We build handling aids to order, mostly one machine per customer. Packing halls keep asking us for the same thing: a column-mounted pneumatic lift assist with a tilting carton clamp. One operator must take a full carton from the floor or a pallet, carry it round the column, tip it on its side if needed and set it down, without bearing its weight. Today two people do this and get hurt.

The cartons have no handles and are open to grip only at their sides and top. The column stands beside a wall on a sound concrete slab. The hall is dry and dusty with cardboard, at 5 to 40 °C. There is compressed air but no electrical supply at the station. Other customers will want other tools, so the clamp must come off at a bolted joint.

We have a general fabrication and machine shop with a paint booth. Local suppliers offer castings, forgings, profile cutting, moulding, printing, grinding, heat treatment and plating.

| Need | Target or limit |
|---|---|
| Carton | 70 kg, 540 x 700 x 240 mm, gripped across the 540 |
| Carton's underside | floor to 1.2 m |
| Reach from column axis, at all those heights | at least 2.6 m |
| Swing round the column | at least 300° |
| Tipping | 90° |
| Hand force to float a full carton up or down | at most 50 N |
| Parked arm, pushed sideways at the tool | holds 100 N |
| Air fails or a tube is cut | carton neither falls nor is let go |
| Life | 1,000,000 lifts and tilts |
| Highest point in any position | 4.3 m |
| Footprint | 1,500 x 1,400 mm |
| Installed mass | 1,000 kg |
| Air | 0.6 MPa, G1/2 connection |
| Standard | EN 14238 |
| Volume | 40 a year |
| Selling price | EUR 30,000; build cost at most EUR 16,000 |

## Design

**What the arm has to hold**

I allow 91 kg for the tool, 57 for the outer arm, 31 for the elbow and 49 for the main arm. With the 70 kg carton at 3.1 m, the moment on the column is 161 x 9.81 x 3.1 = 4.9 kN m from carton and tool. The arms bring it to about 7.3 kN m. The elbow carries 2.7 kN m. When the elbow stands at 90°, that becomes twist in the main arm.

**A rigid arm, bolted down**

A rope balancer is cheaper, but tipping moves the carton's centre 273 mm to the side of the tilt axis. That is 70 x 9.81 x 0.273 = 187 N m, or about 310 N on a 0.6 m handle, against 50 N allowed. The arm must therefore be rigid.

A free-standing base also loses. Centred on the largest footprint, its tipping edge is 700 mm away, so 7.3 / 0.7 = 10.4 kN is needed merely to balance. With a margin of 1.5 that is 1.6 t. I use a 1,340 x 1,220 x 25.4 floor plate with four M16 anchors.

**Balance that ignores the elbow**

The main arm is 1,450 long between pins. An upper link 215 above it makes a parallelogram and keeps the elbow axis upright. Everything beyond the elbow then acts on the lift as a weight at the arm's tip pin, wherever the operator swings it. The lift needs 249 x 9.81 x 1.45 = 3.5 kN m, and about 3.8 with the arm itself.

The lift cylinder pulls on a 250 tail behind the pivot, so it must give 15 kN. A single cylinder at 0.6 MPa would need a bore of about 180. The mast, a 177.8 square tube with a 7.94 wall, is 162 inside. A tandem cylinder of 150 bore fits there and gives 2 x 0.6 x π/4 x (150² - 32²) = 20.2 kN. A cylinder on top of the head would need a tower of its own, which the price doesn't allow. The cost of hiding it is a long milled window in the mast's back, through which the barrel leans.

The tail stands 3° below the arm's line. Cylinder lever and load lever then fall together, within 0.8% over ±35°. The pressure is set wherever hoisting ends, so from one extreme to the other the error reaches 1.45% of 2.6 kN, or about 38 N at the tool. Friction must fit in the rest of the 50 N, so the arm turns on needle bearings, and link and lift rod have roller rod ends.

The main arm is a closed box of 6.35 plate, 150 deep at the pivot. The twist gives 2.7e6 / (2 x 95 x 144 x 6.35) = 16 MPa; an open channel would wind up.

**Joints pushed by hand**

Driven slew and elbow joints would need controls that neither the price nor the station allows. Both turn on pairs of taper roller bearings. The slew pair stands about 245 apart, so each takes 7.3 / 0.245 = 30 kN. The elbow pair, about 228 apart, takes 12 kN each.

Pedestal and mast bend by about 3.6 mrad together, or 11 mm at full reach, before the window and the bearings add theirs.

Springs set a caliper brake on each joint and air frees it. A push of 100 N on grips that point outward, 3.78 m from the column's axis, loads the slew with 378 N m. With two linings and a friction of 0.35, springs of 4,000 N would hold only 372. They give 5,000, so the slew holds 5,000 x 2 x 0.35 x 0.133 = 466 N m and the elbow 357. Two pistons of 80 would lift 4.4 kN at 0.45 MPa, so each brake has three, which lift 6.6. The swivel above the tool has only a drag screw.

**Gripping and tipping**

A 63 x 100 ISO cylinder draws one paddle toward a fixed one with 0.6 x π/4 x (63² - 20²) = 1.68 kN. Raising is allowed only from 0.5 MPa, or 1.40 kN, where two pads need a friction of 687 / 2,800 = 0.25. Rubber on dry card should give about twice that. The paddle is pushed about 140 below the cylinder's line. Two 25 mm rods carry that moment in bearings about 320 apart.

The tilt axis lies along the clamping direction, so the paddles stay at the carton's sides and it can be set down tipped. Tilting needs about 223 N m with the clamp's own weight. An 80 bore cylinder gives at least 2,533 N x 0.1455 m = 369 N m, and its 320 stroke is exactly the 90°. Oil behind a stop valve locks it.

Its upper pin hangs on a stub, 304 from one face of the tool column. That face bends at every tilt, so the column has a 4.76 wall. I estimate a range of 84 MPa at the weld, against 126 for a million tilts.

**Plate, tube and forty a year**

At 40 a year, patterns for a cast head or elbow would burden every machine. The structure is profile-cut plate and sawn tube, mostly S355, welded in jigs. Outer arm, drop tube and tool column share one 101.6 square stock. The seats and pin holes that welding would spoil are finished afterwards. Feet meet the floor and base plates, so their top edges are rounded by 3. Paint thins on a square cut edge, so the free edges of the other large plates are ground to a radius of about 2 before painting; the model draws those square. Each main pivot has four 0.3 shims a side to take up the gap as welded. Spindles and pivot pins are 42CrMo4. Bearings, seals, cylinders, valves, rod ends and linear guides are bought.

**Air, hoses and failure**

A 16 mm feed rises through the hollow slew spindle and a rotary union, so slewing twists no hose. Six tubes in one sleeve run through the main arm, hang in a loop at the elbow and follow the outer arm to the tool.

If the supply fails, a valve in the lift cylinder's port shuts, both brakes set, the tilt locks and a check valve in the clamp cylinder's port keeps the grip. The clamp opens only after the lift pressure has stayed under 0.275 MPa for 1 s. The hanging empty tool alone needs 0.33, so something must be carrying the carton.

**Building and servicing**

Slew unit, elbow, swivel, cylinders and clamp are built on the bench. The mast is lowered over the slew housing and clamped. Then the lift cylinder goes in from above, followed by the main arm, elbow, link, outer arm and tool. Five grease nipples serve slew, arm pivots, elbow and swivel. The head valves sit behind a screwed cover. The tool leaves by four M12 screws.

**Check against the brief**

The model that follows doesn't yet have the valve block, swivel brake, bearing cover and damper named below; all of them hold up its release.

- Carton, 70 kg: lift met, at 3.8 of the 4.2 kN m that the hoist valve's limit of 0.5 MPa allows; grip friction to be tested.
- Height: met, floor to 1.37 m against 1.2.
- Reach: met, 2.94 m at 1.2 m height and 3.00 m at the floor, against 2.6.
- Swing: met, 334° against 300.
- Tipping: met, 90°.
- Hand force: to be tested; geometry alone uses up to 38 N. The 12 N left are 12 x 1.45 / 0.25 = 70 N at the lift rod, or 0.002 MPa. Cylinder friction and regulator error must be had from their makers, and the tail's linkage refined if they don't fit.
- Sideways push: the slew brake holds 466 / 3.1 = 150 N on the swivel's axis at full reach, and 466 / 3.78 = 123 N on grips that point outward, where the elbow brake holds 357 / 2.07 = 172 N; lining friction to be tested. Missed at the handle, where a push turns the tool against its drag screw. The swivel needs a spring-set brake of at least 100 x 0.68 = 68 N m, still to be placed clear of the stop post and the hose loop.
- Air failure: lost supply provided for, to be tested. Missed for some tubes inside the head. If the 8 mm hoist tube is cut, the carton sinks slowly through the throttle in the cylinder's port. If the lift regulator loses its 6 mm pilot tube while the load floats, it vents the cylinder, and only a flow fuse can stop the fall. The same goes for a cut in the 16 mm tube from that regulator to the cylinder. The regulator, the valve that feeds its pilot and the hoist valve must move into one drilled block on the cylinder's ports, so that none of these tubes remains. Its room beside the rod has to be worked out.
- Life: to be tested; only the column's weld is estimated. Fatigue of the other welds, the slew spindle and the elbow post has to be worked out first.
- Highest point: met, 3.89 m with the arm fully up, against 4.3.
- Footprint: met, 1,340 x 1,220 mm against 1,500 x 1,400.
- Mass: met by estimate, 800 to 875 kg against 1,000.
- Air: met, G1/2 at 0.6 MPa.
- Hall: no electricity is used. The upper slew bearing lies open to dust inside the mast and needs a cover; pads, linings and seals are to be tried in cardboard dust at 5 and 40 °C.
- EN 14238: to be assessed.
- Price and build cost: not costed; parts and hours must still be added up against EUR 16,000. Hand-moved joints, welded plate, shared tube and the cylinder inside the mast serve them.

Weak spots, accepted where no further work is named:
- If a heavy carton tears out of the pads, only a flow fuse checks the arm's rise; there is no oil damper. One that brakes only when the arm rises faster than by hand must be added. Room for it in the head is unchecked, and its drag below that speed has to fit, with the friction, in the 12 N that geometry leaves of the hand force.
- The handlebar rides with the tool, 0.55 m up when the carton is on the floor and 1.75 m at the 1.2 m height.
- The mast's window is slow to mill, and its top is open between the head plates. The stress beside it, also when the slew meets its stop, needs a sum.
- The rings that seat the mast keep only 4.5 mm of steel on each side of a bolt hole. Each takes 7.3 / 0.16 = 46 kN; a stress calculation must show that they bear it, or they must be thicker.

design.py (build123d, millimetres) builds the pieces and their assembly, and ends with product, the parts list, where each made piece names the folder of its shop programs. Its other words: bodies: what moves as one, the first standing still; joins: how the copies of a body hold; joints: a tree, each at 0 in the pose drawn; stops: copies that meet at the end of a range; loops: pins that close a linkage; cables: drawn only; order: each copy with the way it comes from, and how far; show: about six seconds of the product at work; stands: false if it is held, hung or bolted down; mounted: what a wall, door or bench holds; carries: the load of its use; yearly: how many are made in a year; spec: the ratings, loads, sizes and flows of such a product; drives: what moves each axis; tools: tool points with their payload. Part 1 of 6:

FILE: design.py
"""Floor-column pneumatic lift assist with a tilting carton clamp."""

import math
from typing import NamedTuple

from build123d import *


# ---------------------------------------------------------------- stock, fits and holes
T2, T3, T5, T6, T8, T10, T13, T16, T19, T25 = 1.52, 3.04, 4.76, 6.35, 7.94, 9.53, 12.7, 15.88, 19.05, 25.4  # sheet and plate
W3 = 3.175  # wall of the light tubes
LEAD_IN = 0.6  # chamfer at the mouth of a seat
EDGE = 1  # chamfer on turned corners
PLATE_EDGE = 3  # radius along the top of the floor and base plates
TIGHT, HOUSED = 0.02, 0.03  # interference of an inner ring or small dowel, and of an outer ring or large dowel
DOWEL_OVER = 0.012  # m6
FIT_UP = 0.3  # play of a piece that is set into another for welding
COARSE = {4: 0.7, 5: 0.8, 6: 1, 8: 1.25, 10: 1.5, 12: 1.75, 16: 2, 20: 2.5}
CLEARANCE = {4: 4.5, 5: 5.5, 6: 6.6, 8: 9, 10: 11, 12: 13.5, 16: 17.5, 20: 22}
SUNK_HEAD = {10: 22.4, 16: 33.6, 20: 40.3}  # ISO 10642
G_QUARTER, G_THREE_EIGHTHS, G_HALF, G_THREE_QUARTERS = (13.16, 1.337), (16.66, 1.337), (20.96, 1.814), (26.44, 1.814)  # ISO 228 pipe threads: diameter, pitch
UP, DOWN, FORE, AFT, NEAR, FAR = (0, 0, 1), (0, 0, -1), (-1, 0, 0), (1, 0, 0), (0, -1, 0), (0, 1, 0)
STANDING = (Align.CENTER, Align.CENTER, Align.MIN)
HANGING = (Align.CENTER, Align.CENTER, Align.MAX)


class Bore(NamedTuple):
    """A round hole. how: cut (with the outline), drill, tap, ream, mill or bore. sink: the diameter of its countersink."""
    how: str
    d: float
    at: tuple
    along: tuple
    depth: float
    pitch: float = 0
    sink: float = 0
    blind: bool = False

    @property
    def pilot_depth(self):
        return self.depth + 3 * self.pitch * self.blind

    @property
    def pilot_d(self):
        return {"tap": round(self.d - self.pitch + 0.01, 1), "ream": round(self.d - (0.3 if self.d <= 13 else 0.5), 1)}.get(self.how, self.d)


def bores(how, d, points, along, depth, pitch=None, sink=0, blind=False):
    pitch = (pitch or COARSE[d]) if how == "tap" else 0
    sink = sink or (d + 2 * LEAD_IN if how in ("ream", "bore") else 0)
    return [Bore(how, d, tuple(p), tuple(along), depth, pitch, sink, blind) for p in points]


def through(how, d, points, t, below=False, **more):
    """Holes through a plate that lies from z = 0 to t, worked from above or from below."""
    return bores(how, d, [(x, y, 0 if below else t) for x, y in points], UP if below else DOWN, t, **more)


def sunk(size, points, t, below=False):
    return through("drill", CLEARANCE[size], points, t, below, sink=SUNK_HEAD[size])


def sin(angle):
    return math.sin(math.radians(angle))


def cos(angle):
    return math.cos(math.radians(angle))


def polar(r, angle, centre=(0, 0)):
    return centre[0] + r * cos(angle), centre[1] + r * sin(angle)


def circle_of(r, count, start=0):
    return [polar(r, start + 360 * k / count) for k in range(count)]


def corners(x, y):
    return [(x, y), (-x, y), (-x, -y), (x, -y)]


def frame(origin, x_dir, z_dir):
    return Plane(origin=origin, x_dir=x_dir, z_dir=z_dir).location


def facing(origin, z_dir):
    return Plane(origin=origin, z_dir=z_dir).location


def upright(y):
    """Stands a plate in the x-z plane, its underside at y and its top face toward -y."""
    return frame((0, y, 0), AFT, NEAR)


def radial(how, d, r, angles, z, depth, **more):
    """Holes toward the z axis, from a round face of radius r."""
    return [h for a in angles for h in bores(how, d, [(*polar(r, a), z)], (*polar(-1, a), 0), depth, **more)]


def mouths(place, holes):
    """Where the heads of the screws in these holes bear."""
    return [place * facing(h.at, -Vector(h.along)) for h in holes]


def spot(place, *point):
    return tuple((place * Pos(*point)).position)


def way(place, direction):
    return tuple(Vector(spot(place, *direction)) - place.position)


def relief(nut, z):
    """The groove between a bearing's seat and the thread of its nut: (diameter, from, to)."""
    return [(nut[0] - 1.5 * nut[1], z - 3, z + 1)]


def span(lug, eye):
    """The length of a cylinder or stay between two points in the x-z plane, and its lean from the upright toward +x."""
    return math.dist(lug, eye), math.degrees(math.atan2(lug[0] - eye[0], lug[1] - eye[1]))


# ---------------------------------------------------------------- skeleton
BASE_TURN = 35  # the base plate against the main arm
PIVOT_X, PIVOT_Z = -160, 2760  # the main pivot
ARM_LENGTH, LINK_RISE = 1450, 215  # the parallelogram
ELBOW_OFFSET = 104  # from the arm's tip pin to the elbow axis
OUTER_LENGTH = 1390  # from the elbow axis to the swivel axis
LIFT_ANGLE, ELBOW_ANGLE, SWIVEL_ANGLE = -3.5, 28, 23
LIFT_SWING, ELBOW_SWING, PITCH_SWING = 35, 150, 90

# ---------------------------------------------------------------- pedestal
COLUMN, COLUMN_R = 177.8, 16  # square tube of pedestal and mast
HALF = COLUMN / 2
FLOOR_PLATE, FLOOR_R, FLOOR_SHIFT = (1340, 1220), 80, (150, 40)
ANCHOR_INSET = 90  # anchors to the slab
BASE_SIDE, BASE_R, BASE_BOLT = 575, 50, 225
JACK_SHIFT = 65  # flush levelling jacks beside the bolts
PEDESTAL_Z = 2 * T25
FLANGE_D, FLANGE_TOP, FLANGE_T = 272, 1122, 24  # faced from 25.4 plate
PEDESTAL_LENGTH = FLANGE_TOP - FLANGE_T - PEDESTAL_Z
GUSSET_H, GUSSET_FOOT, GUSSET_TOP, GUSSET_SNIP = 770, 150, 14, 12
GUSSET_R = HALF * math.sqrt(2) - COLUMN_R * (math.sqrt(2) - 1)  # they stand on the tube's corners
SLEW_BOLTS = [polar(110, 90 * k + side) for k in range(4) for side in (-15, 15)]
RIM_ANGLES = 90, 180, 270  # tapped holes in the flange's rim, for stops that narrow the slew
STOP_FLAT, STOP_TIP, STOP_TIP_R, STOP_TAPER = 132, 200, 9, 15  # the slew stop: a lug on the flange's rim, toward the wall
STOP_FLANK = STOP_TIP * sin(STOP_TAPER) + STOP_TIP_R
STRIKER_PIN, STOP_SLEEVE = (38.1, 94), (70, 25)  # slew and elbow each end on a pin in a urethane sleeve, which bears the loaded arm at 1 m/s
AIR_UNIT_X, AIR_UNIT_Z, HAND_HOLE_D, HAND_HOLE_Z = 20, 840, 80, 1015  # on the far face; the feed hose is plugged into the spindle through a hole-sawn hand hole
FEED_D = 16  # the hose from the air unit to the lift cylinder
AIR_UNIT_SIZE, AIR_UNIT_SCREWS = (110, 50, 50), [(-12, 16), (12, -16)]

BASE_BOLTS = corners(BASE_BOLT, BASE_BOLT)
JACKS = [(x - math.copysign(JACK_SHIFT, x), y) for x, y in BASE_BOLTS]
ANCHORS = [(x + FLOOR_SHIFT[0], y + FLOOR_SHIFT[1]) for x, y in corners(*(s / 2 - ANCHOR_INSET for s in FLOOR_PLATE))]
FLOOR_PLATE_HOLES = through("tap", 20, BASE_BOLTS, T25) + sunk(16, ANCHORS, T25)
BASE_BOLT_HOLES, JACK_HOLES = sunk(20, BASE_BOLTS, T25), through("tap", 16, JACKS, T25)
BASE_PLATE_HOLES = BASE_BOLT_HOLES + JACK_HOLES + through("cut", 100, [(0, 0)], T25)
HAND_HOLE = bores("drill", HAND_HOLE_D, [(AIR_UNIT_X, HALF, HAND_HOLE_Z - PEDESTAL_Z)], NEAR, T6)
PEDESTAL_TUBE_HOLES = HAND_HOLE + bores("tap", 5, [(AIR_UNIT_X - x, HALF, AIR_UNIT_Z + y - PEDESTAL_Z) for x, y in AIR_UNIT_SCREWS], NEAR, T6)
SLEW_BOLT_HOLES = through("drill", CLEARANCE[12], SLEW_BOLTS, FLANGE_T, below=True)

# ---------------------------------------------------------------- slew unit; z from the top of the pedestal
# taper roller bearings, ISO 355 series 320: bore, outside, width, cup width
B32018, B32015, B32012, B32010, B32008 = (90, 140, 32, 24), (75, 115, 25, 19), (60, 95, 23, 17.5), (50, 80, 20, 15.5), (40, 68, 19, 14.5)
# slotted nuts and tab washers, ISO 2982: thread, pitch, outside, height, washer's thickness, width and depth of its inner tab
KM15, KM10, KM8 = (75, 2, 98, 13, 1.5, 8, 3.5), (50, 1.5, 70, 11, 1.25, 6, 2.5), (40, 1.5, 58, 9, 1.25, 6, 2.5)
SLEW_SEAL, ELBOW_SEAL, SWIVEL_SEAL = (110, 140, 12), (70, 95, 10), (50, 68, 8)  # ISO 6194 lip seals
TAB_SIDE_PLAY, TAB_FLOOR_PLAY, TAB_SLOT_LENGTH = 2, 0.5, 22  # the slot for the washer's inner tab
NIPPLE_THREAD, NIPPLE_ROOM = 6, 25  # DIN 71412 grease nipples, and the opening for a gun's coupler
SLEW_DISC_D, SLEW_HUB_D, SLEW_DISC_H, RIM_T = 288, 244, 22, T6
SPIGOT_D, SPIGOT_H, SPIGOT_PLAY = 158, 16, 0.15  # the spindle's collar centres the unit in the pedestal
SLEW_CONE_Z, SLEW_TOP_CUP_Z, SLEW_SPINDLE_TOP, SLEW_WAIST_D, AIR_WAY_D = 42, 290, 334, 88, 25
# The spindle's bending reverses as the arm swings round, so each shoulder has a hollow. A ring bridges the one under the lower cone, seats that cone and carries the seal's lip.
SLEW_SHOULDER_Z, COLLAR_HOLLOW, SEAT_HOLLOW, WAIST_HOLLOW, TOP_HOLLOW, HOLLOW_ROOM = 24, 3, 6, 10, 3, 0.25
SPINDLE_RING_PLAY = 0.1  # it slides on, and the bearings' preload clamps it
SLEW_CUP_Z = SLEW_CONE_Z + B32018[2]
SLEW_NUT_Z = SLEW_TOP_CUP_Z + B32015[2]
SLEW_HOUSING_Z, SLEW_COLLAR_H, SLEW_HOUSING_TOP = 27, 10, 318
RING_SIDE, RING_BORE, RING_PLAY = COLUMN - 2 * T8 - FIT_UP, 135, 0.3  # two bored rings, dressed to the tube and welded in on one mandrel, seat the mast on the housing
SLEW_HOUSING_D, SLEW_HOUSING_BORE, SLEW_BULGE, SLEW_HOUSING_WAIST_D = RING_BORE - RING_PLAY, 101.6, (154, 86), 128
MAST_BOLT_Z = (105, 265)
# The arm's moment presses the lower ring's front and the upper ring's back on the housing, and there a bolt clamps the two.
# The lock bolt opposite is screwed into the ring and stands free in a blind hole of the housing, which so stays round.
MAST_BOLT_ANGLES, MAST_HOLE_D, MAST_LOCK_DEPTH = (180, 0), 16.5, 9.5
MAST_BOLTS = list(zip(MAST_BOLT_Z, MAST_BOLT_ANGLES))
SLEW_GREASE_Z = sum(MAST_BOLT_Z) / 2  # on the back of the mast
UNION_D, UNION_H, UNION_NECK, UNION_STEM_D, UNION_BORE, HEX_FITTING = 48, 46, 10, 24, 14, 32  # the rotary union on top of the spindle
SPINDLE_BOLTS = circle_of(67, 8, 22.5)

RIM_HOLES = radial("tap", 8, FLANGE_D / 2, RIM_ANGLES, FLANGE_T / 2, 12, blind=True)
PEDESTAL_FLANGE_HOLES = SLEW_BOLT_HOLES + RIM_HOLES + through("bore", SPIGOT_D, [(0, 0)], FLANGE_T) + through("bore", SPIGOT_D, [(0, 0)], FLANGE_T, below=True)
SLEW_DISC_OUT = [0, (SLEW_HUB_D, SLEW_DISC_H - RIM_T), (SLEW_DISC_D, SLEW_DISC_H)]
SLEW_DISC_IN = [0, (SLEW_SEAL[0] + 2 * (COLLAR_HOLLOW + HOLLOW_ROOM), COLLAR_HOLLOW + HOLLOW_ROOM), (SLEW_SEAL[0], SLEW_DISC_H)]
SLEW_DISC_HOLES = through("tap", 12, SLEW_BOLTS + SPINDLE_BOLTS, SLEW_DISC_H, below=True)
SLEW_TRACK_D = SLEW_SEAL[0] - 0.05
SLEW_SPINDLE_OUT = [-SPIGOT_H, (SPIGOT_D - SPIGOT_PLAY, 0), (SLEW_TRACK_D, SLEW_SHOULDER_Z, COLLAR_HOLLOW), (B32018[0] + TIGHT, SLEW_CUP_Z + 2, SEAT_HOLLOW),
                    (SLEW_WAIST_D, SLEW_TOP_CUP_Z - 10, WAIST_HOLLOW), (B32015[0] + TIGHT, SLEW_NUT_Z, TOP_HOLLOW), (KM15[0], SLEW_SPINDLE_TOP)]
SPINDLE_RING_OUT = [SLEW_SHOULDER_Z, (SLEW_TRACK_D, SLEW_CONE_Z)]
SPINDLE_RING_IN = [SLEW_SHOULDER_Z, (B32018[0] + 2 * (SEAT_HOLLOW + HOLLOW_ROOM), SLEW_SHOULDER_Z + SEAT_HOLLOW + HOLLOW_ROOM), (B32018[0] + SPINDLE_RING_PLAY, SLEW_CONE_Z)]
SLEW_RELIEF = relief(KM15, SLEW_NUT_Z)
SLEW_SPINDLE_IN = [-SPIGOT_H, (AIR_WAY_D, SLEW_SPINDLE_TOP)]
SLEW_SPINDLE_HOLES = bores("drill", CLEARANCE[12], [(x, y, -SPIGOT_H) for x, y in SPINDLE_BOLTS], UP, SPIGOT_H)
SPINDLE_PORTS = [h for z, along in ((-SPIGOT_H, UP), (SLEW_SPINDLE_TOP, DOWN)) for h in bores("tap", G_THREE_QUARTERS[0], [(0, 0, z)], along, 18, G_THREE_QUARTERS[1])]
SLEW_HOUSING_OUT = [SLEW_HOUSING_Z, (COLUMN - 1, SLEW_HOUSING_Z + SLEW_COLLAR_H), SLEW_BULGE, (SLEW_HOUSING_D, SLEW_HOUSING_TOP)]
SLEW_HOUSING_WAIST = [(SLEW_HOUSING_WAIST_D, MAST_BOLT_Z[0] + 22, MAST_BOLT_Z[1] - 22)]
SLEW_HOUSING_IN = [SLEW_HOUSING_Z, (B32018[1] - HOUSED, SLEW_CUP_Z), (128, SLEW_CUP_Z + 3), (SLEW_HOUSING_BORE, SLEW_TOP_CUP_Z), (B32015[1] - HOUSED, SLEW_HOUSING_TOP)]
SLEW_GREASE_HOLE = radial("tap", NIPPLE_THREAD, SLEW_HOUSING_WAIST_D / 2, [0], SLEW_GREASE_Z, (SLEW_HOUSING_WAIST_D - SLEW_HOUSING_BORE) / 2 + 1)
SLEW_HOUSING_HOLES = (SLEW_GREASE_HOLE + [h for z, angle in MAST_BOLTS for h in radial("tap", 16, SLEW_HOUSING_D / 2, [angle], z, (SLEW_HOUSING_D - SLEW_HOUSING_BORE) / 2 + 1)]
                      + [h for z, angle in MAST_BOLTS for h in radial("drill", MAST_HOLE_D, SLEW_HOUSING_D / 2, [angle + 180], z, MAST_LOCK_DEPTH, blind=True)])
MAST_RING_HOLES = (through("mill", RING_BORE, [(0, 0)], T25, sink=RING_BORE + 2 * LEAD_IN)
                   + [h for how, d, angle in (("drill", MAST_HOLE_D, 0), ("tap", 16, 180)) for h in radial(how, d, RING_SIDE / 2, [angle], T25 / 2, (RING_SIDE - RING_BORE) / 2 + 1)])


def tab_slot_size(nut):
    """Width and depth."""
    return nut[5] + TAB_SIDE_PLAY, nut[6] + TAB_FLOOR_PLAY


# ---------------------------------------------------------------- brake caliper; origin on the disc's top face under the pad, x outward
# Springs set the brake and air frees it. The caliper floats up and down in the fork of its bracket, so both pads press: 465 N m at the slew, 355 at the elbow.
CALIPER_W, CALIPER_TOP, CALIPER_FOOT, CALIPER_NOSE, CALIPER_JAW, CALIPER_THROAT, CALIPER_BACK = 82.55, 50.85, -19, -17, -10, 12, 37
PAD, PAD_T, PAD_GAP, SHOE_W, SHOE_HOLE_D = (20, 70), 4, 1, 22, 10  # the springs put 3.6 MPa on the linings
PLUNGER_D, PLUNGER_TOP, PLUNGER_STUD, PLUNGER_SPIGOT = 22, 36, 12, 8
ACTUATOR_D, ACTUATOR_H, ACTUATOR_BORE, ACTUATOR_NOSE, ACTUATOR_NOSE_L, ACTUATOR_STROKE, BRAKE_SPRINGS = 86, 90, 80, 24, 12, 3, 5000
SLEW_PAD_R, ELBOW_PAD_R = 133, 102
BRACKET_Z, FORK_PLAY, PRONG_W = 25, 0.4, 20
FORK_HALF, FORK_ROOT, FORK_END = CALIPER_W / 2 + FORK_PLAY, CALIPER_NOSE - FORK_PLAY, CALIPER_BACK + FORK_PLAY
BRACKET_HALF, KEEPER_SCREW_Y = FORK_HALF + PRONG_W, FORK_HALF + PRONG_W / 2
SHOE_TOP = PAD_T + T10
CALIPER_SLOT = (-RIM_T - PAD_GAP - PAD_T, 15)
CALIPER_HOLES = bores("ream", PLUNGER_D, [(0, 0, CALIPER_TOP)], DOWN, CALIPER_TOP - CALIPER_SLOT[1]) + bores("tap", ACTUATOR_NOSE, [(0, 0, CALIPER_TOP)], DOWN, ACTUATOR_NOSE_L + 3, pitch=1.5, blind=True)
PLUNGER_OUT = [SHOE_TOP - PLUNGER_SPIGOT, (SHOE_HOLE_D - 0.1, SHOE_TOP), (PLUNGER_D - 0.06, PLUNGER_TOP), (8, PLUNGER_TOP + PLUNGER_STUD)]
PLUNGER_RELIEF = [(6.4, PLUNGER_TOP, PLUNGER_TOP + 3)]
SHOE_HOLES = through("drill", SHOE_HOLE_D, [(0, 0)], T10)
BRAKE_ROD_Z = PLUNGER_TOP - CALIPER_TOP
PRONG_HOLES = bores("tap", 8, [(FORK_END, y, T19 / 2) for y in (-KEEPER_SCREW_Y, KEEPER_SCREW_Y)], FORE, 17, blind=True)
KEEPER_HOLES = through("drill", CLEARANCE[8], [(-KEEPER_SCREW_Y, 0), (KEEPER_SCREW_Y, 0)], T6)


# ---------------------------------------------------------------- main arm; origin at the main pivot, the tip toward -x
class RodEnd(NamedTuple):
    """ISO 12240-4, series K."""
    bore: float
    d: float
    w: float
    ball_d: float
    ball_w: float
    reach: float
    thread: float  # all have a pitch of 2
    shank: float
    nut_h: float


ROLLER_EYE = RodEnd(30, 70, 25, 56, 37, 110, 27, 40, 13.5)
PLAIN_EYE = RodEnd(25, 60, 22, 42.86, 31, 94, 24, 33.5, 12)
EYE_ENGAGED = 38  # thread in a rod eye or link plug
ARM_W, ARM_HALF_DEPTH, ARM_TAPER = 101.6, 75, 0.35
ARM_INSIDE = ARM_W - 2 * T6
TAIL_LENGTH, TAIL_ANGLE, TAIL_EYE = 250, -3, 35  # at this angle the balance stays within 0.8% from the floor to the top
TAIL_PIN = polar(TAIL_LENGTH, TAIL_ANGLE)
BUFFER_X, BUFFER_PAD_L = (136, -92), 60  # the upper and the lower lift stop meet the arm's bottom here, under a pad
TIP_R, TIP_SHOULDER = 52, 30
ARM_TOP_SPAN, ARM_BOTTOM_SPAN = (-ARM_LENGTH + 45, 55), (-ARM_LENGTH + 45, 168)
# The bosses are welded into the arm. Their seats are then milled true, both near ones in one holding and both far ones with the arm on spigots in those, and honed to size.
BOSS_D, BOSS_BORE, NEEDLE, NEEDLE_SEAL_W = 63.5, 38.1, (35, 45, 30), 4  # NK 35/30 needle bearing and G 35 x 45 x 4 seal
NEEDLE_SEAL_LIP, NEEDLE_SEAL_SUNK = 33.7, 0.5  # the bore of its lip, before the race spreads it
# The caps' bolts clamp plates, shims, thrust washers and a hardened race into one. The race is longer than the boss by the end play; the pin is shorter than the stack.
BOSS_END_PLAY, THRUST_D, PIVOT_PIN_SHORT, PIVOT_PLAY = 0.3, 68, 2, 0.02
SHIM_T, SHIM_LEAVES = 0.3, 4  # on each side; leaves are added or left out to suit the gap as welded, by up to 1.2 a side
BUNDLE_D = 22
BUNDLE_SLOT, BRAKE_SLOT = (95, -40, 90, 28), (85, 42, 56, 18)  # x, z, length, width; the bundle has its sleeve, the brake line has grommets
GROMMET_HOLE, GROMMET_BORE, GROMMET_D, GROMMET_BEAD, GROMMET_LIP = 35, 27, 42, 36.6, 2.5
BUNDLE_EXIT_X, BRAKE_EXIT_X = -ARM_LENGTH + 190, -ARM_LENGTH + 170
PIN_D, LINK_PIN_D, PIN_PLAY, PIN_END = PLAIN_EYE.bore, ROLLER_EYE.bore, 0.04, 3
CIRCLIPS = {25: (1.2, 23.9, 1.3), 30: (1.5, 28.6, 1.6)}  # DIN 471: thickness, groove's diameter and width
PIN_FLOAT, HEAD_FLOAT = 0.3, 1.3  # at each end; the head's width varies with the mast's
SPACER_TUBES, SPACER_PLAY = {25: (31.75, W3), 30: (38.1, 3.8)}, 0.4  # outside and wall
PIVOT_CAP_D, PIVOT_CAP_T = 56, T6
LINK_D, PLUG_SEAT, PLUG_HEAD, PLUG_SPIGOT = 44.45, ROLLER_EYE.reach - EYE_ENGAGED, 12, 28


def arm_depth(x):
    return ARM_HALF_DEPTH / cos(ARM_TAPER) + x * sin(ARM_TAPER) / cos(ARM_TAPER)


ARM_SIDE_HOLES = through("cut", BOSS_D + FIT_UP, [(0, 0), (-ARM_LENGTH, 0)], T6) + through("drill", LINK_PIN_D, [TAIL_PIN], T6)
BOSS_GREASE_HOLE = radial("tap", NIPPLE_THREAD, BOSS_D / 2, [0], 0, (BOSS_D - BOSS_BORE) / 2 + 1)
PIVOT_RING_BORE = PIN_D + 0.4
ARM_BOTTOM_HOLES = through("cut", GROMMET_HOLE, [(BUNDLE_EXIT_X, 0)], T6)
LINK_PLUG_OUT = [0, (LINK_D - 2 * W3 - 0.3, PLUG_SPIGOT), (LINK_D - 0.45, PLUG_SPIGOT + PLUG_HEAD)]
LINK_PLUG_HOLES = through("tap", ROLLER_EYE.thread, [(0, 0)], PLUG_SPIGOT + PLUG_HEAD, pitch=2)
LINK_TUBE_LENGTH = ARM_LENGTH - 2 * (PLUG_SEAT + PLUG_HEAD)

# ---------------------------------------------------------------- mast and head; head plates have their origin at the main pivot
BUFFER_D, BUFFER_H, BUFFER_FLOOR = 63, 25, 11  # lift stops
MAST_Z, MAST_TOP = FLANGE_TOP + SLEW_HOUSING_Z + SLEW_COLLAR_H, 2545
# The lift cylinder stands inside the mast, on a pin between two lugs, and leans out through a window behind the cover.
LIFT_FOOT, LUG_SCREWS = (-3, 1654), [(x, z) for x in (-38, 38) for z in (1560, 1640)]
# The pin lies loose in drilled lugs and carries a spherical bearing, so the lugs needn't line up; the mast's walls keep it in.
CYLINDER_LUG_EDGE, CYLINDER_LUG_EYE, CYLINDER_LUG_PLAY, CYLINDER_PIN_L = 17, 34, 0.5, 160.5
FOOT_BEARING, FOOT_SPACER_PLAY = (30, 40.7, 22), 1.5  # ISO 12240-1 GE 30: bore, ball and width
# The window widens as the barrel leans out, so the back wall runs out gradually under the slew stop's torque; the feed hose leaves at the sill.
WINDOW_SILL, WINDOW_FULL, WINDOW_W, WINDOW_R = 1660, 2300, (76, 158), 20  # heights, and the widths there
NOSE_PLATE_L = 60
HEAD_NOSE, HEAD_FRONT, HEAD_REAR, HEAD_BOTTOM, HEAD_TOP = -92, 62, 350, -415, 312
HEAD_CHIN, HEAD_THROAT, HEAD_BROW, HEAD_HEEL, HEAD_CROWN, EAR_R = -150, -210, 120, 65, 25, 32
HEAD_SHOULDER, HEAD_SADDLE = (175, HEAD_TOP - EAR_R, EAR_R), (60, 275, -30)
HEAD_W = COLUMN + 2 * T13
LIFTING_HOLES, LIFTING_HOLE_D = [(190, 290), (260, 290)], 13.5  # for the shackles by which the mast is craned on
ACCESS_AT, ACCESS_D = polar(TAIL_LENGTH, TAIL_ANGLE - LIFT_ANGLE), 48  # the tail pin goes in through the far plate
RELAY_AT, RELAY_SIZE, RELAY_SCREWS = (305, -141), (66, 90, 50), [(-23.5, 0), (23.5, 0)]  # the valves between the head plates
MONITOR_AT, MONITOR_SIZE, MONITOR_SCREWS = (137, 0), (80, 36, 24), [(-31.5, 0), (31.5, 0)]
CONNECTOR_AT, CONNECTOR_SIZE, CONNECTOR_SCREWS = (296, -138), (76, 60, 30), [(-24, 0), (24, 0)]
HOIST_AT, HOIST_SIZE, HOIST_SCREWS = (265, 222), (70, 56, 40), [(-24, 0), (24, 0)]
SENSING_AT, SENSING_SIZE, SENSING_SCREWS = (145, 222), (90, 56, 56), [(-32, 0), (32, 0)]
DATA_PLATE_AT, DATA_PLATE, DATA_SCREWS = (122, -369), (76, 46), [(-32, 0), (32, 0)]
COVER_BACK, COVER_W = HEAD_REAR - 4, COLUMN - 2
TIE, TIE_Z, TIE_SCREW_Y = 25.4, (-300, 235), (-55, 55)
COVER_LIP, COVER_HEM = 200, 302  # where the head cover ends, on top and underneath; its lower edge keeps the mast cover in
MAST_COVER_Z, MAST_COVER_W, STANDOFF_H = (1660, 2368), 168, 50
STANDOFFS = [(y, z) for y in (-58, 58) for z in (1690, 1775)]
STRIKER_R, STRIKER_W, STRIKER_EYE, STRIKER_Z = 205, 120, 36, MAST_Z + 2  # on the far face; its pin meets the slew stop


def shifted(points, by):
    return [(x + by[0], y + by[1]) for x, y in points]


MAST_BOLT_HOLES, MAST_LOCK_HOLES = ([h for z, angle in MAST_BOLTS for h in radial("drill", MAST_HOLE_D, HALF, [angle + turn], FLANGE_TOP + z - MAST_Z, T8)] for turn in (0, 180))
LUG_SCREW_HOLES = [h for s in (-1, 1) for h in bores("drill", CLEARANCE[10], [(x, s * HALF, z - MAST_Z) for x, z in LUG_SCREWS], (0, -s, 0), T8)]
STANDOFF_HOLES = bores("tap", 6, [(HALF, y, z - MAST_Z) for y, z in STANDOFFS], FORE, T8)
MAST_TUBE_HOLES = MAST_BOLT_HOLES + MAST_LOCK_HOLES + LUG_SCREW_HOLES + STANDOFF_HOLES + radial("drill", NIPPLE_ROOM, HALF, [0], FLANGE_TOP + SLEW_GREASE_Z - MAST_Z, T8)
CYLINDER_LUG_HOLES = through("tap", 10, LUG_SCREWS, T25) + through("drill", FOOT_BEARING[0] + CYLINDER_LUG_PLAY, [LIFT_FOOT], T25)
CYLINDER_PIN_OUT = [-CYLINDER_PIN_L / 2, (FOOT_BEARING[0] - PIN_PLAY, CYLINDER_PIN_L / 2)]
FOOT_SPACER_L = HALF - T8 - T25 - FOOT_BEARING[2] / 2 - FOOT_SPACER_PLAY
NOSE_PLATE_HOLES = through("tap", 10, [(0, 0)], T25)
STRIKER_HOLES = through("drill", STRIKER_PIN[0], [(0, STRIKER_R)], T25)
HEAD_TIE_HOLES = bores("tap", 6, [(TIE / 2, 0, HALF + y) for y in TIE_SCREW_Y], FORE, 12, blind=True)
DATA_PLATE_HOLES = through("cut", CLEARANCE[4], DATA_SCREWS, T2)


def head_plate_holes(far):
    """The two pins' holes are cut through both plates in one pass after welding, by a magnetic drill in a jig; the main pivot's is then reamed."""
    return (through("ream", PIN_D, [(0, 0)], T13, far) + through("drill", LINK_PIN_D, [(0, LINK_RISE)], T13, far, sink=LINK_PIN_D + 2 * LEAD_IN)
            + through("cut", LIFTING_HOLE_D, LIFTING_HOLES, T13) + through("tap", 4, shifted(DATA_SCREWS, DATA_PLATE_AT), T13, far))


NEAR_VALVE_HOLES = through("drill", CLEARANCE[6], shifted(RELAY_SCREWS, RELAY_AT) + shifted(MONITOR_SCREWS, MONITOR_AT), T13)
FAR_VALVE_HOLES = through("drill", CLEARANCE[6], shifted(CONNECTOR_SCREWS, CONNECTOR_AT) + shifted(HOIST_SCREWS, HOIST_AT) + shifted(SENSING_SCREWS, SENSING_AT), T13, below=True)
NEAR_HEAD_PLATE_HOLES = head_plate_holes(False) + NEAR_VALVE_HOLES
FAR_HEAD_PLATE_HOLES = head_plate_holes(True) + FAR_VALVE_HOLES + through("cut", ACCESS_D, [ACCESS_AT], T13)
# bent strips: the corners of their outside, as (x, z)
COVER_HEEL = HEAD_BOTTOM + HEAD_HEEL + 2
HEAD_COVER_LINE = [(COVER_HEM, COVER_HEEL - COVER_BACK + COVER_HEM), (COVER_BACK, COVER_HEEL), (COVER_BACK, HEAD_TOP - HEAD_CROWN - 2),
                   (COVER_BACK - HEAD_CROWN + 2, HEAD_TOP - 4), (COVER_LIP, HEAD_TOP - 4)]
HEAD_COVER_HOLES = bores("cut", CLEARANCE[6], [(COVER_BACK, y, z) for z in TIE_Z for y in TIE_SCREW_Y], FORE, T2)
MAST_COVER_LINE = [(0.5, -MAST_COVER_W / 2), (STANDOFF_H + T2, -MAST_COVER_W / 2), (STANDOFF_H + T2, MAST_COVER_W / 2), (0.5, MAST_COVER_W / 2)]
MAST_COVER_MID, MAST_COVER_LENGTH = sum(MAST_COVER_Z) / 2, MAST_COVER_Z[1] - MAST_COVER_Z[0]
MAST_COVER_HOLES = bores("cut", CLEARANCE[6], [(STANDOFF_H + T2, z - MAST_COVER_MID, -y) for y, z in STANDOFFS], FORE, T2)
COVER_BEND_R = 2


# ---------------------------------------------------------------- cylinders; origin in the middle of the front face, the rod toward -z
class Ram(NamedTuple):
    bore: float
    wall: float
    cap: float  # width of the caps
    cap_h: float
    length: float
    rod: float
    piston: float
    stroke: float
    tie: float  # tie rods: diameter, and half their spacing
    tie_at: float
    thread: float  # on the rod's end
    pitch: float
    thread_length: float
    divider: float = 0  # between the two stages of a tandem cylinder


LIFT_RAM = Ram(150, 3, 156, 28, 756, 32, 25, 305, 0, 0, ROLLER_EYE.thread, 2, 54, 40)  # round, without tie rods; both pistons pull, fed through the hollow rod
PITCH_RAM = Ram(80, 3.5, 98, 45, 850, 32, 40, 320, 8, 35, PLAIN_EYE.thread, 2, 52, 40)  # air at both ends, oil on both sides of the divider
CLAMP_RAM = Ram(63, 3, 75, 40.5, 221, 20, 40, 100, 8, 28.25, 16, 1.5, 32)  # ISO 15552, 63 x 100
CLAMP_COLLAR_D, CLAMP_COLLARS, CLAMP_SCREW_DEPTH, CLAMP_ROD_STANDS = 45, (27, 4), 16, 69  # ISO 15552: B, L2 and VA, BG, WH + AM
LIFT_EYE_W, LIFT_EYE_R, LIFT_EYE_REACH, PITCH_EYE_R = 18, 38, 56, 26
LOCK_AT, INTERLOCK_AT, HOIST_THROTTLE_AT, LIFT_PORT_D = (-47, -18), (-41, 38), (4, 56), 12  # three ports in the lift cylinder's front face
BUSH_D, BUSH_L, BUSH_FLANGE, BUSH_WALL, BUSH_OVER = 28, 11.5, 35, 1.5, 0.09  # ISO 3547 flanged bush, and its interference


def lift_span(angle):
    return span((LIFT_FOOT[0] - PIVOT_X, LIFT_FOOT[1] - PIVOT_Z), polar(TAIL_LENGTH, TAIL_ANGLE - angle))


LIFT_SPAN, LIFT_LEAN = lift_span(LIFT_ANGLE)
LIFT_TIP = LIFT_SPAN - LIFT_RAM.length - LIFT_EYE_REACH - ROLLER_EYE.reach + EYE_ENGAGED
LIFT_OUT = LIFT_SPAN - lift_span(LIFT_SWING)[0] + 9  # how far the rod stands out; at each end a buffer meets about 9 before the piston does

# ---------------------------------------------------------------- elbow; origin on its axis, level with the arm's tip pin
ELBOW_D, ELBOW_BORE, ELBOW_FOOT, ELBOW_TOP, ELBOW_ROOM_D = 114.3, 73.025, -85, 275, 100
ELBOW_CONE_Z, ELBOW_TOP_CUP_Z, POST_TOP, POST_WAIST_D = -72, 158, 194, 56
ELBOW_CUP_Z, ELBOW_NUT_Z = ELBOW_CONE_Z + B32012[2], ELBOW_TOP_CUP_Z + B32010[2]
ELBOW_W = ELBOW_D + 2 * T13
CHEEK_REACH, CHEEK_NOTCH_X, CHEEK_NOTCH_Z, CHEEK_R = 152, 88, (138, 172), 22
ELBOW_CAP_D, ELBOW_CAP_Z, ELBOW_CAP_TOP = ELBOW_D - 2, ELBOW_TOP + 1, 298  # the cap turns with the post and anchors the stay
ELBOW_CAP_SPIGOT, ELBOW_CAP_STEM_D, ELBOW_CAP_WELL, POST_PILOT_D, POST_PILOT_TOP = 9, 56, (26, 17), 42, 212
POST_FLAT_DEPTH, POST_FLAT_L = 2.5, 28  # the two levelling screws that carry the arm's moment bear on flats
KEY, KEY_Z, KEY_SEAT, KEY_WAY, POST_SEAT_END = (18, 11, 50), -145, 7, 4.4, -176  # a DIN 6885 key carries the brake's torque from the post to the neck
POST_COLLAR_D, ELBOW_DISC_Z, POST_FOOT_D = 88, -108, 50
ELBOW_DISC_R = ELBOW_PAD_R + 11
ELBOW_DISC_SCREWS = circle_of(37, 8, 22.5)
ELBOW_STOP_R, ELBOW_STOP_ANGLE, ELBOW_STOP_Z, ELBOW_STOP_EAR = 140, -50, -141.5, 30  # the pin hangs from the brake's bracket, on the far side
ELBOW_STOP_HEEL = 10  # the blow twists the bracket's ear, so that runs round the housing to this far from the cheek
ELBOW_STOP_AT = polar(ELBOW_STOP_R, ELBOW_STOP_ANGLE, (-ELBOW_PAD_R, 0))
LID_LUG_L, LID_LUG_HALF = 132, ELBOW_STOP_R * sin(180 - ELBOW_SWING) - STOP_SLEEVE[0] / 2  # a lug of the knuckle's lid meets its sleeve
ELBOW_GREASE_ANGLE, ELBOW_GREASE_Z = 135, 90
OUTER_TUBE, OUTER_R, OUTER_Z = 101.6, 10, -196
OUTER_TOP = OUTER_Z + OUTER_TUBE / 2
KNUCKLE, KNUCKLE_R, KNUCKLE_TOP, KNUCKLE_FOOT = 127, 12, OUTER_TOP + 2, -255
NECK_D, NECK_TOP, NECK_H = 88.9, -125, 34
POST_END = KNUCKLE_FOOT - T25
FOOT_WASHER_D, FOOT_SCREWS = 76, circle_of(14, 3, 90)

ELBOW_HOUSING_OUT = [ELBOW_FOOT, (ELBOW_D, ELBOW_TOP)]
ELBOW_HOUSING_IN = [ELBOW_FOOT, (B32012[1] - HOUSED, ELBOW_CUP_Z), (84, ELBOW_CUP_Z + 4), (ELBOW_BORE, ELBOW_TOP_CUP_Z), (B32010[1] - HOUSED, ELBOW_NUT_Z), (ELBOW_ROOM_D, ELBOW_TOP)]
ELBOW_CAP_FLOOR = ELBOW_CAP_TOP - ELBOW_CAP_WELL[1]
ELBOW_CAP_OUT = [POST_TOP + 1, (ELBOW_CAP_STEM_D, ELBOW_CAP_Z - ELBOW_CAP_SPIGOT), (ELBOW_ROOM_D - 1, ELBOW_CAP_Z), (ELBOW_CAP_D, ELBOW_CAP_TOP)]
ELBOW_CAP_IN = [POST_TOP + 1, (POST_PILOT_D, POST_PILOT_TOP), (CLEARANCE[16], ELBOW_CAP_FLOOR), (ELBOW_CAP_WELL[0], ELBOW_CAP_TOP)]
ELBOW_GREASE_HOLE = radial("tap", NIPPLE_THREAD, ELBOW_D / 2, [ELBOW_GREASE_ANGLE], ELBOW_GREASE_Z, (ELBOW_D - ELBOW_BORE) / 2 + 1)
ELBOW_CHEEK_HOLES = through("ream", PIN_D, [(ELBOW_OFFSET, 0)], T13) + through("drill", LINK_PIN_D, [(ELBOW_OFFSET, LINK_RISE)], T13, sink=LINK_PIN_D + 2 * LEAD_IN)
ELBOW_BRACKET_HOLES = PRONG_HOLES + through("cut", STRIKER_PIN[0] + FIT_UP, [ELBOW_STOP_AT], T19)
POST_SEAT_D = B32012[0] - 0.25
ELBOW_POST_OUT = [POST_END, (POST_FOOT_D, POST_SEAT_END), (POST_SEAT_D, ELBOW_DISC_Z), (POST_COLLAR_D, ELBOW_FOOT - 3), (ELBOW_SEAL[0], ELBOW_CONE_Z),
                  (B32012[0] + TIGHT, ELBOW_CUP_Z + 2), (POST_WAIST_D, ELBOW_TOP_CUP_Z - 10), (B32010[0] + TIGHT, ELBOW_NUT_Z), (KM10[0], POST_TOP), (POST_PILOT_D - 0.1, POST_PILOT_TOP)]
ELBOW_RELIEF = relief(KM10, ELBOW_NUT_Z)
POST_END_HOLES = bores("tap", 10, [(x, y, POST_END) for x, y in FOOT_SCREWS], UP, 26, blind=True)
POST_TOP_HOLE = bores("tap", 16, [(0, 0, POST_PILOT_TOP)], DOWN, 26, blind=True)
POST_COLLAR_HOLES = bores("tap", 8, [(x, y, ELBOW_DISC_Z) for x, y in ELBOW_DISC_SCREWS], UP, 12, blind=True)
ELBOW_DISC_SCREW_HOLES = through("drill", CLEARANCE[8], ELBOW_DISC_SCREWS, RIM_T, below=True)
ELBOW_DISC_HOLES = ELBOW_DISC_SCREW_HOLES + through("cut", B32012[0] + 0.2, [(0, 0)], RIM_T)
NECK_OUT, NECK_IN = [NECK_TOP - NECK_H, (NECK_D, NECK_TOP)], [NECK_TOP - NECK_H, (B32012[0], NECK_TOP)]
KNUCKLE_LID_HOLES = through("cut", NECK_D + FIT_UP, [(0, 0)], T13)
COLLAR_BORE = POST_FOOT_D + 4  # room for the levelling screws to tilt the arm
LEVEL_SCREW_HOLES = radial("tap", 16, KNUCKLE / 2, range(0, 360, 90), T25 / 2, (KNUCKLE - COLLAR_BORE) / 2 + 2)
LEVELLING_COLLAR_HOLES = LEVEL_SCREW_HOLES + through("cut", COLLAR_BORE, [(0, 0)], T25)
FOOT_WASHER_HOLES = sunk(10, FOOT_SCREWS, T13, below=True)
PIVOT_CAP_HOLES = through("cut", CLEARANCE[16], [(0, 0)], PIVOT_CAP_T)

# ---------------------------------------------------------------- outer arm and drop tube; z as at the elbow, x from the swivel axis for the knee, from the elbow axis for stay, manifold and clips
OUTER_TUBE_LENGTH = OUTER_LENGTH - KNUCKLE / 2 - OUTER_TUBE / 2
KNEE_PEAK = (27, OUTER_TOP + 27 + OUTER_TUBE / 2)  # two slopes of 45 degrees
KNEE_TOE = 2 * KNEE_PEAK[0] + OUTER_TUBE / 2
KNEE_REACH, KNEE_FOOT, KNEE_LAP = 170, -335, 38
DROP_TOP, DROP_FOOT = OUTER_TOP - 2, -405
# the stay runs from the rim of the elbow's cap to a block between the knee plates, where two nuts set it
STAY_TOP, STAY_FOOT, STAY_BLOCK, STAY_LENGTH, STAY_ENGAGED = (-ELBOW_CAP_D / 2, 285), (30 - OUTER_LENGTH, -103), 25.4, 1405, 13
STAY_SPAN, STAY_LEAN = span(STAY_TOP, STAY_FOOT)
STAY_WAY = (sin(STAY_LEAN), 0, cos(STAY_LEAN))
STAY_TAG = (16, 55)
SWIVEL_FLANGE_D, SWIVEL_BOLTS = 165, circle_of(69, 4)
MANIFOLD_X, MANIFOLD_Z, MANIFOLD_SIZE, MANIFOLD_SCREWS = -167, -232, (110, 84, 30), [(-40, 28), (40, 28)]
CLIP_X = (-420, -800, -1130)  # hose clips on the far side, from the elbow axis
CLIP_REACH, CLIP_RISE, CLIP_GRIP = 17.5, 13.8, 2.2

STAY_HOLE = bores("tap", 10, [Vector(STAY_TOP[0], 0, STAY_TOP[1]) - Vector(STAY_WAY) * 2], STAY_WAY, STAY_ENGAGED + 5, blind=True)
STAY_BLOCK_HOLES = bores("drill", CLEARANCE[10], [(0, STAY_BLOCK / 2, OUTER_TUBE / 2)], NEAR, STAY_BLOCK)
# the outer tube lies along its own z, from the knuckle outward, with its own x upward
OUTER_TUBE_HOLES = (bores("tap", 5, [(MANIFOLD_Z + y - OUTER_Z, -OUTER_TUBE / 2, -MANIFOLD_X - x - KNUCKLE / 2) for x, y in MANIFOLD_SCREWS], FAR, T5)
                    + bores("tap", 5, [(CLIP_REACH, OUTER_TUBE / 2, -x - KNUCKLE / 2) for x in CLIP_X], NEAR, T5))

# ---------------------------------------------------------------- swivel; z from the underside of the drop tube's flange
SWIVEL_D, SWIVEL_FOOT, SWIVEL_FLANGE_T, SWIVEL_SPIGOT_D, SWIVEL_SPIGOT_H, SWIVEL_BORE, SWIVEL_WAIST_D = 88.9, -112, 12, 80, 6, 58, 39.4
SWIVEL_TOP_CUP_Z, SWIVEL_CONE_Z, SWIVEL_SPINDLE_TOP = -16, -99, 17
SWIVEL_CUP_Z, SWIVEL_NUT_Z = SWIVEL_CONE_Z + B32008[2], SWIVEL_TOP_CUP_Z + B32008[2]
SWIVEL_COLLAR_Z, SWIVEL_PILOT_D, SWIVEL_PILOT_H = -135, 30, 10
SWIVEL_SCREWS = circle_of(33, 6, 30)
TOOL_FLANGE, TOOL_FLANGE_R, TOOL_BOLTS = 150, 14, corners(60, 60)  # tool flange: 150 square, four M12
SWIVEL_WALL = (SWIVEL_D - SWIVEL_BORE) / 2
STOP_PEG_DOWEL, STOP_PEG_Z, STOP_PEG_ANGLE = (12, 50), -71, 285  # a peg in the housing, beside a flange screw, meets a post on the tool flange
# The post stands by its tenon in a slot of the flange and rocks between two urethane springs, which take the loaded tool at 1 m/s
STOP_POST_ANGLE, STOP_POST_FOOT, STOP_POST_HEAD, STOP_POST_SHOULDER, STOP_POST_NECK, STOP_POST_H = 90, (47, 78), (71, 83), 48, 56, 74  # radii and heights
STOP_TENON_R, STOP_TENON, STOP_SLOT = 57, (16, 12), 16.5  # width and length; the slot is square
STOP_BOLT_AT, STOP_POST_HOLE_D, STOP_EAR_R = (61, 35), 14, 12
STOP_SPRING, STOP_SPRING_FITTED = (25, 10.5, 25), 24  # ISO 10069: outside, bore and free length
STOP_EAR_X = T13 / 2 + STOP_SPRING_FITTED
SWIVEL_MIDDLE = STOP_PEG_ANGLE - STOP_POST_ANGLE - 180
SWIVEL_SWING = 180 - math.degrees(math.atan2(T13 / 2, STOP_POST_HEAD[0]) + math.asin(STOP_PEG_DOWEL[0] / 2 / math.hypot(STOP_POST_HEAD[0], T13 / 2)))

DROP_FLANGE_HOLES = through("tap", 10, SWIVEL_BOLTS, T13, below=True) + through("cut", SWIVEL_SPIGOT_D + 0.4, [(0, 0)], T13)
SWIVEL_HOUSING_OUT = [SWIVEL_FOOT, (SWIVEL_D, -SWIVEL_FLANGE_T), (SWIVEL_FLANGE_D - 1, 0), (SWIVEL_SPIGOT_D, SWIVEL_SPIGOT_H)]
SWIVEL_HOUSING_IN = [SWIVEL_FOOT, (B32008[1] - HOUSED, SWIVEL_CUP_Z), (SWIVEL_BORE, SWIVEL_TOP_CUP_Z), (B32008[1] - HOUSED, SWIVEL_SPIGOT_H)]
SWIVEL_BOLT_HOLES = bores("drill", CLEARANCE[10], [(x, y, -SWIVEL_FLANGE_T) for x, y in SWIVEL_BOLTS], UP, SWIVEL_FLANGE_T)

STOP_PEG_HOLE = radial("ream", STOP_PEG_DOWEL[0] - TIGHT, SWIVEL_D / 2, [STOP_PEG_ANGLE], STOP_PEG_Z, SWIVEL_WALL + 1)
DRAG_ANGLE, DRAG_Z, DRAG_D, DRAG_L, DRAG_TIP_D, DRAG_TIP_OUT, DRAG_TIP_IN = 135, -45, 16, 25, 10, 2.5, 4  # a nylon-tipped screw keeps the tool from drifting
DRAG_HOLE = radial("tap", DRAG_D, SWIVEL_D / 2, [DRAG_ANGLE], DRAG_Z, SWIVEL_WALL + 2)
SWIVEL_GREASE_HOLE = radial("tap", NIPPLE_THREAD, SWIVEL_D / 2, [DRAG_ANGLE - 90], DRAG_Z, SWIVEL_WALL + 1)
SWIVEL_HOUSING_HOLES = SWIVEL_BOLT_HOLES + STOP_PEG_HOLE + DRAG_HOLE + SWIVEL_GREASE_HOLE
SWIVEL_SPINDLE_OUT = [SWIVEL_COLLAR_Z - SWIVEL_PILOT_H, (SWIVEL_PILOT_D - 0.06, SWIVEL_COLLAR_Z), (SWIVEL_D - 1, SWIVEL_FOOT - 3), (SWIVEL_SEAL[0], SWIVEL_CONE_Z),
                      (B32008[0] + TIGHT, SWIVEL_NUT_Z), (KM8[0], SWIVEL_SPINDLE_TOP)]
SWIVEL_RELIEF = relief(KM8, SWIVEL_NUT_Z) + [(SWIVEL_WAIST_D, SWIVEL_CUP_Z + 2, SWIVEL_TOP_CUP_Z - 6)]
SWIVEL_SPINDLE_HOLES = bores("tap", 10, [(x, y, SWIVEL_COLLAR_Z) for x, y in SWIVEL_SCREWS], UP, SWIVEL_FOOT - 3 - SWIVEL_COLLAR_Z)
SWIVEL_SCREW_HOLES = sunk(10, SWIVEL_SCREWS, T16, below=True)
STOP_POST_HOLES, STOP_EAR_HOLES = through("drill", STOP_POST_HOLE_D, [STOP_BOLT_AT], T13), through("cut", CLEARANCE[10], [STOP_BOLT_AT], T10)
TOOL_FLANGE_HOLES = SWIVEL_SCREW_HOLES + through("tap", 12, TOOL_BOLTS, T16) + through("bore", SWIVEL_PILOT_D, [(0, 0)], T16)

# ---------------------------------------------------------------- tool; origin under the tool flange, +x toward the operator
TOOL_TUBE, TOOL_FOOT = 101.6, -1220
TOOL_WALL, TOOL_TUBE_R = T5, OUTER_R  # the outer arm's stock: one face alone takes the anchor stub's moment at every tilt
TOOL_HALF = TOOL_TUBE / 2
# The pitch axis lies along x, the way the clamp shuts, so both paddles stay at the sides of a tipped carton. Points of its linkage are (-y, z).
STUB_W, STUB_Z, STUB_END = 76.2, -75, 400
STUB_NOTCH = (303, 54, 10)  # start, width and corner of the opening under the stub
ANCHOR = (355, -60)  # the pitch cylinder's upper pin
PITCH_EYE_W, PITCH_EYE_REACH = 32, 100
PITCH_PIVOT, LEVER, LEVER_ANGLE = (-30, -1262), 227, 39
LEVER_PIN = polar(LEVER, LEVER_ANGLE, PITCH_PIVOT)
LUG_R, LUG_TOP, LUG_HALF = 32, -1030, 40  # the front lug also carries the handle's stem, and spreads its moment to the column's corners
STEM, STEM_R, STEM_Z, STEM_END = 38.1, 5, -1073, 470
BAR_D, BAR_WALL, BAR_X, BAR_HALF, BAR_END, BAR_BEND = 25.4, 2.4, 440, 190, 680, 65
BAR_Z = STEM_Z - STEM / 2 - BAR_D / 2
GRIP_D, GRIP_L, THUMB_X = 33, 115, 540
ISLAND_X, ISLAND_SIZE, ISLAND_SCREWS = 310, (124, 76, 60), [(-52, 0), (52, 0)]
STOP_SOCKET, STOP_STEM = (ISLAND_SIZE[0] / 2, 20, ISLAND_SIZE[2] / 2), (16, 14)
THROTTLE_AT, THROTTLE_SIZE, THROTTLE_SCREWS = (-22, -580), (62, 120, 30), [(0, -45), (0, 45)]
# the empty tool's balance is set at the operator's hand, on the column's front face behind the pitch cylinder
REGULATOR_Z, REGULATOR_SIZE, REGULATOR_SCREWS = -740, (36, 60, 25), [(-11, 23), (11, -23)]
KNOB_D, KNOB_H, GAUGE_D, VALVE_PLATE = 26, 35, 23, (44, 68)
TOOL_CLIP_Z = (-430, -760)  # hose clips on the far face
WELD_PAD = 25  # tapped pads carry valves and clips on the light tubes

TOOL_BOLT_HOLES = through("drill", CLEARANCE[12], TOOL_BOLTS, T13, below=True)
COLUMN_PLATE_HOLES = TOOL_BOLT_HOLES + through("cut", 16, [(0, 0)], T13)
WELD_PAD_HOLES = through("tap", 5, [(0, 0)], T6)
VALVE_PLATE_HOLES = through("tap", 5, REGULATOR_SCREWS, T6)
# the stub lies along its own z, from the column outward, with its own y upward
ANCHOR_STUB_HOLES = bores("ream", PIN_D, [(-STUB_W / 2, ANCHOR[1] - STUB_Z, ANCHOR[0] - TOOL_HALF)], AFT, STUB_W)
PIVOT_LUG_HOLES = through("drill", BUSH_D, [PITCH_PIVOT], T13, sink=BUSH_D + 2 * LEAD_IN)


def pitch_span(angle):
    return span(ANCHOR, polar(LEVER, LEVER_ANGLE - angle, PITCH_PIVOT))


PITCH_SPAN, PITCH_LEAN = pitch_span(0)
PITCH_OUT = 0  # right in, the cylinder holds the clamp level; at the other end of its stroke the clamp has tipped by 90 degrees

# ---------------------------------------------------------------- carton clamp, in the tool's coordinates
CARTON, CARTON_TOP = (540, 700, 240), -1415
DECK_Z, DECK_W, DECK_END, DECK_R = -1400, 620, 200, 15
RUBBER, RUBBER_T, RUBBER_Z, RUBBER_LIP = (600, 150), 8, -1505, 1
PADDLE_X = CARTON[0] / 2 + RUBBER_T  # the paddles' inner faces
FLARE_Z, FLARE_L, FLARE_ANGLE, FLARE_R = -1592, 52, 25, 15  # flared feet and bevelled pads lead the open clamp onto a carton that stands 60 aside
BEAM_X, BEAM_H, FRAME_HALF = (-150 - T16 / 2, 178 + T16 / 2), 80, 145  # the yoke: two beams and two cheeks between two stringers, which carry the fixed paddle
GUIDE_Y, GUIDE_Z, GUIDE_LENGTH = 103, DECK_Z + BEAM_H / 2, 510
# The near rod leads. The far rod's bearings float sideways, so the rods' spacing needn't match the beams'; all four are screwed on in loose holes and align themselves.
GUIDE_BODY, GUIDE_FLANGE, GUIDE_SCREWS, GUIDE_PLAY, GUIDE_FLOAT, GUIDE_ROOM = (40, 58), (50, 8), corners(18, 18), 0.2, 1, 0.5
PITCH_GAP = 5  # room for the weld of the handle's stem
CHEEK_X = TOOL_HALF + T13 + BUSH_WALL + PITCH_GAP  # inner faces of the yoke's cheeks
CHEEK_LEG, CHEEK_ARCH, CHEEK_HEEL, CHEEK_WINDOW = (21, 36), DECK_Z + BEAM_H + 12, 6, (70, -1245, 84)
DECK_SCREW_Y = (-134, -60, 60, 134)
CLAMP_RAM_SCREWS = corners(CLAMP_RAM.tie_at, CLAMP_RAM.tie_at)
CARRIAGE, CARRIAGE_R, CARRIAGE_SCREW_Y = (270, 70), 15, 50
CLAMP_OUT = 30  # stroke in hand for the give of carton, pads and paddles
YOKE_EYE_R = 30
PADDLE_LUG, PADDLE_LUG_Z, PADDLE_BOLTS = (76, 50), DECK_Z + 21, corners(25, 14)
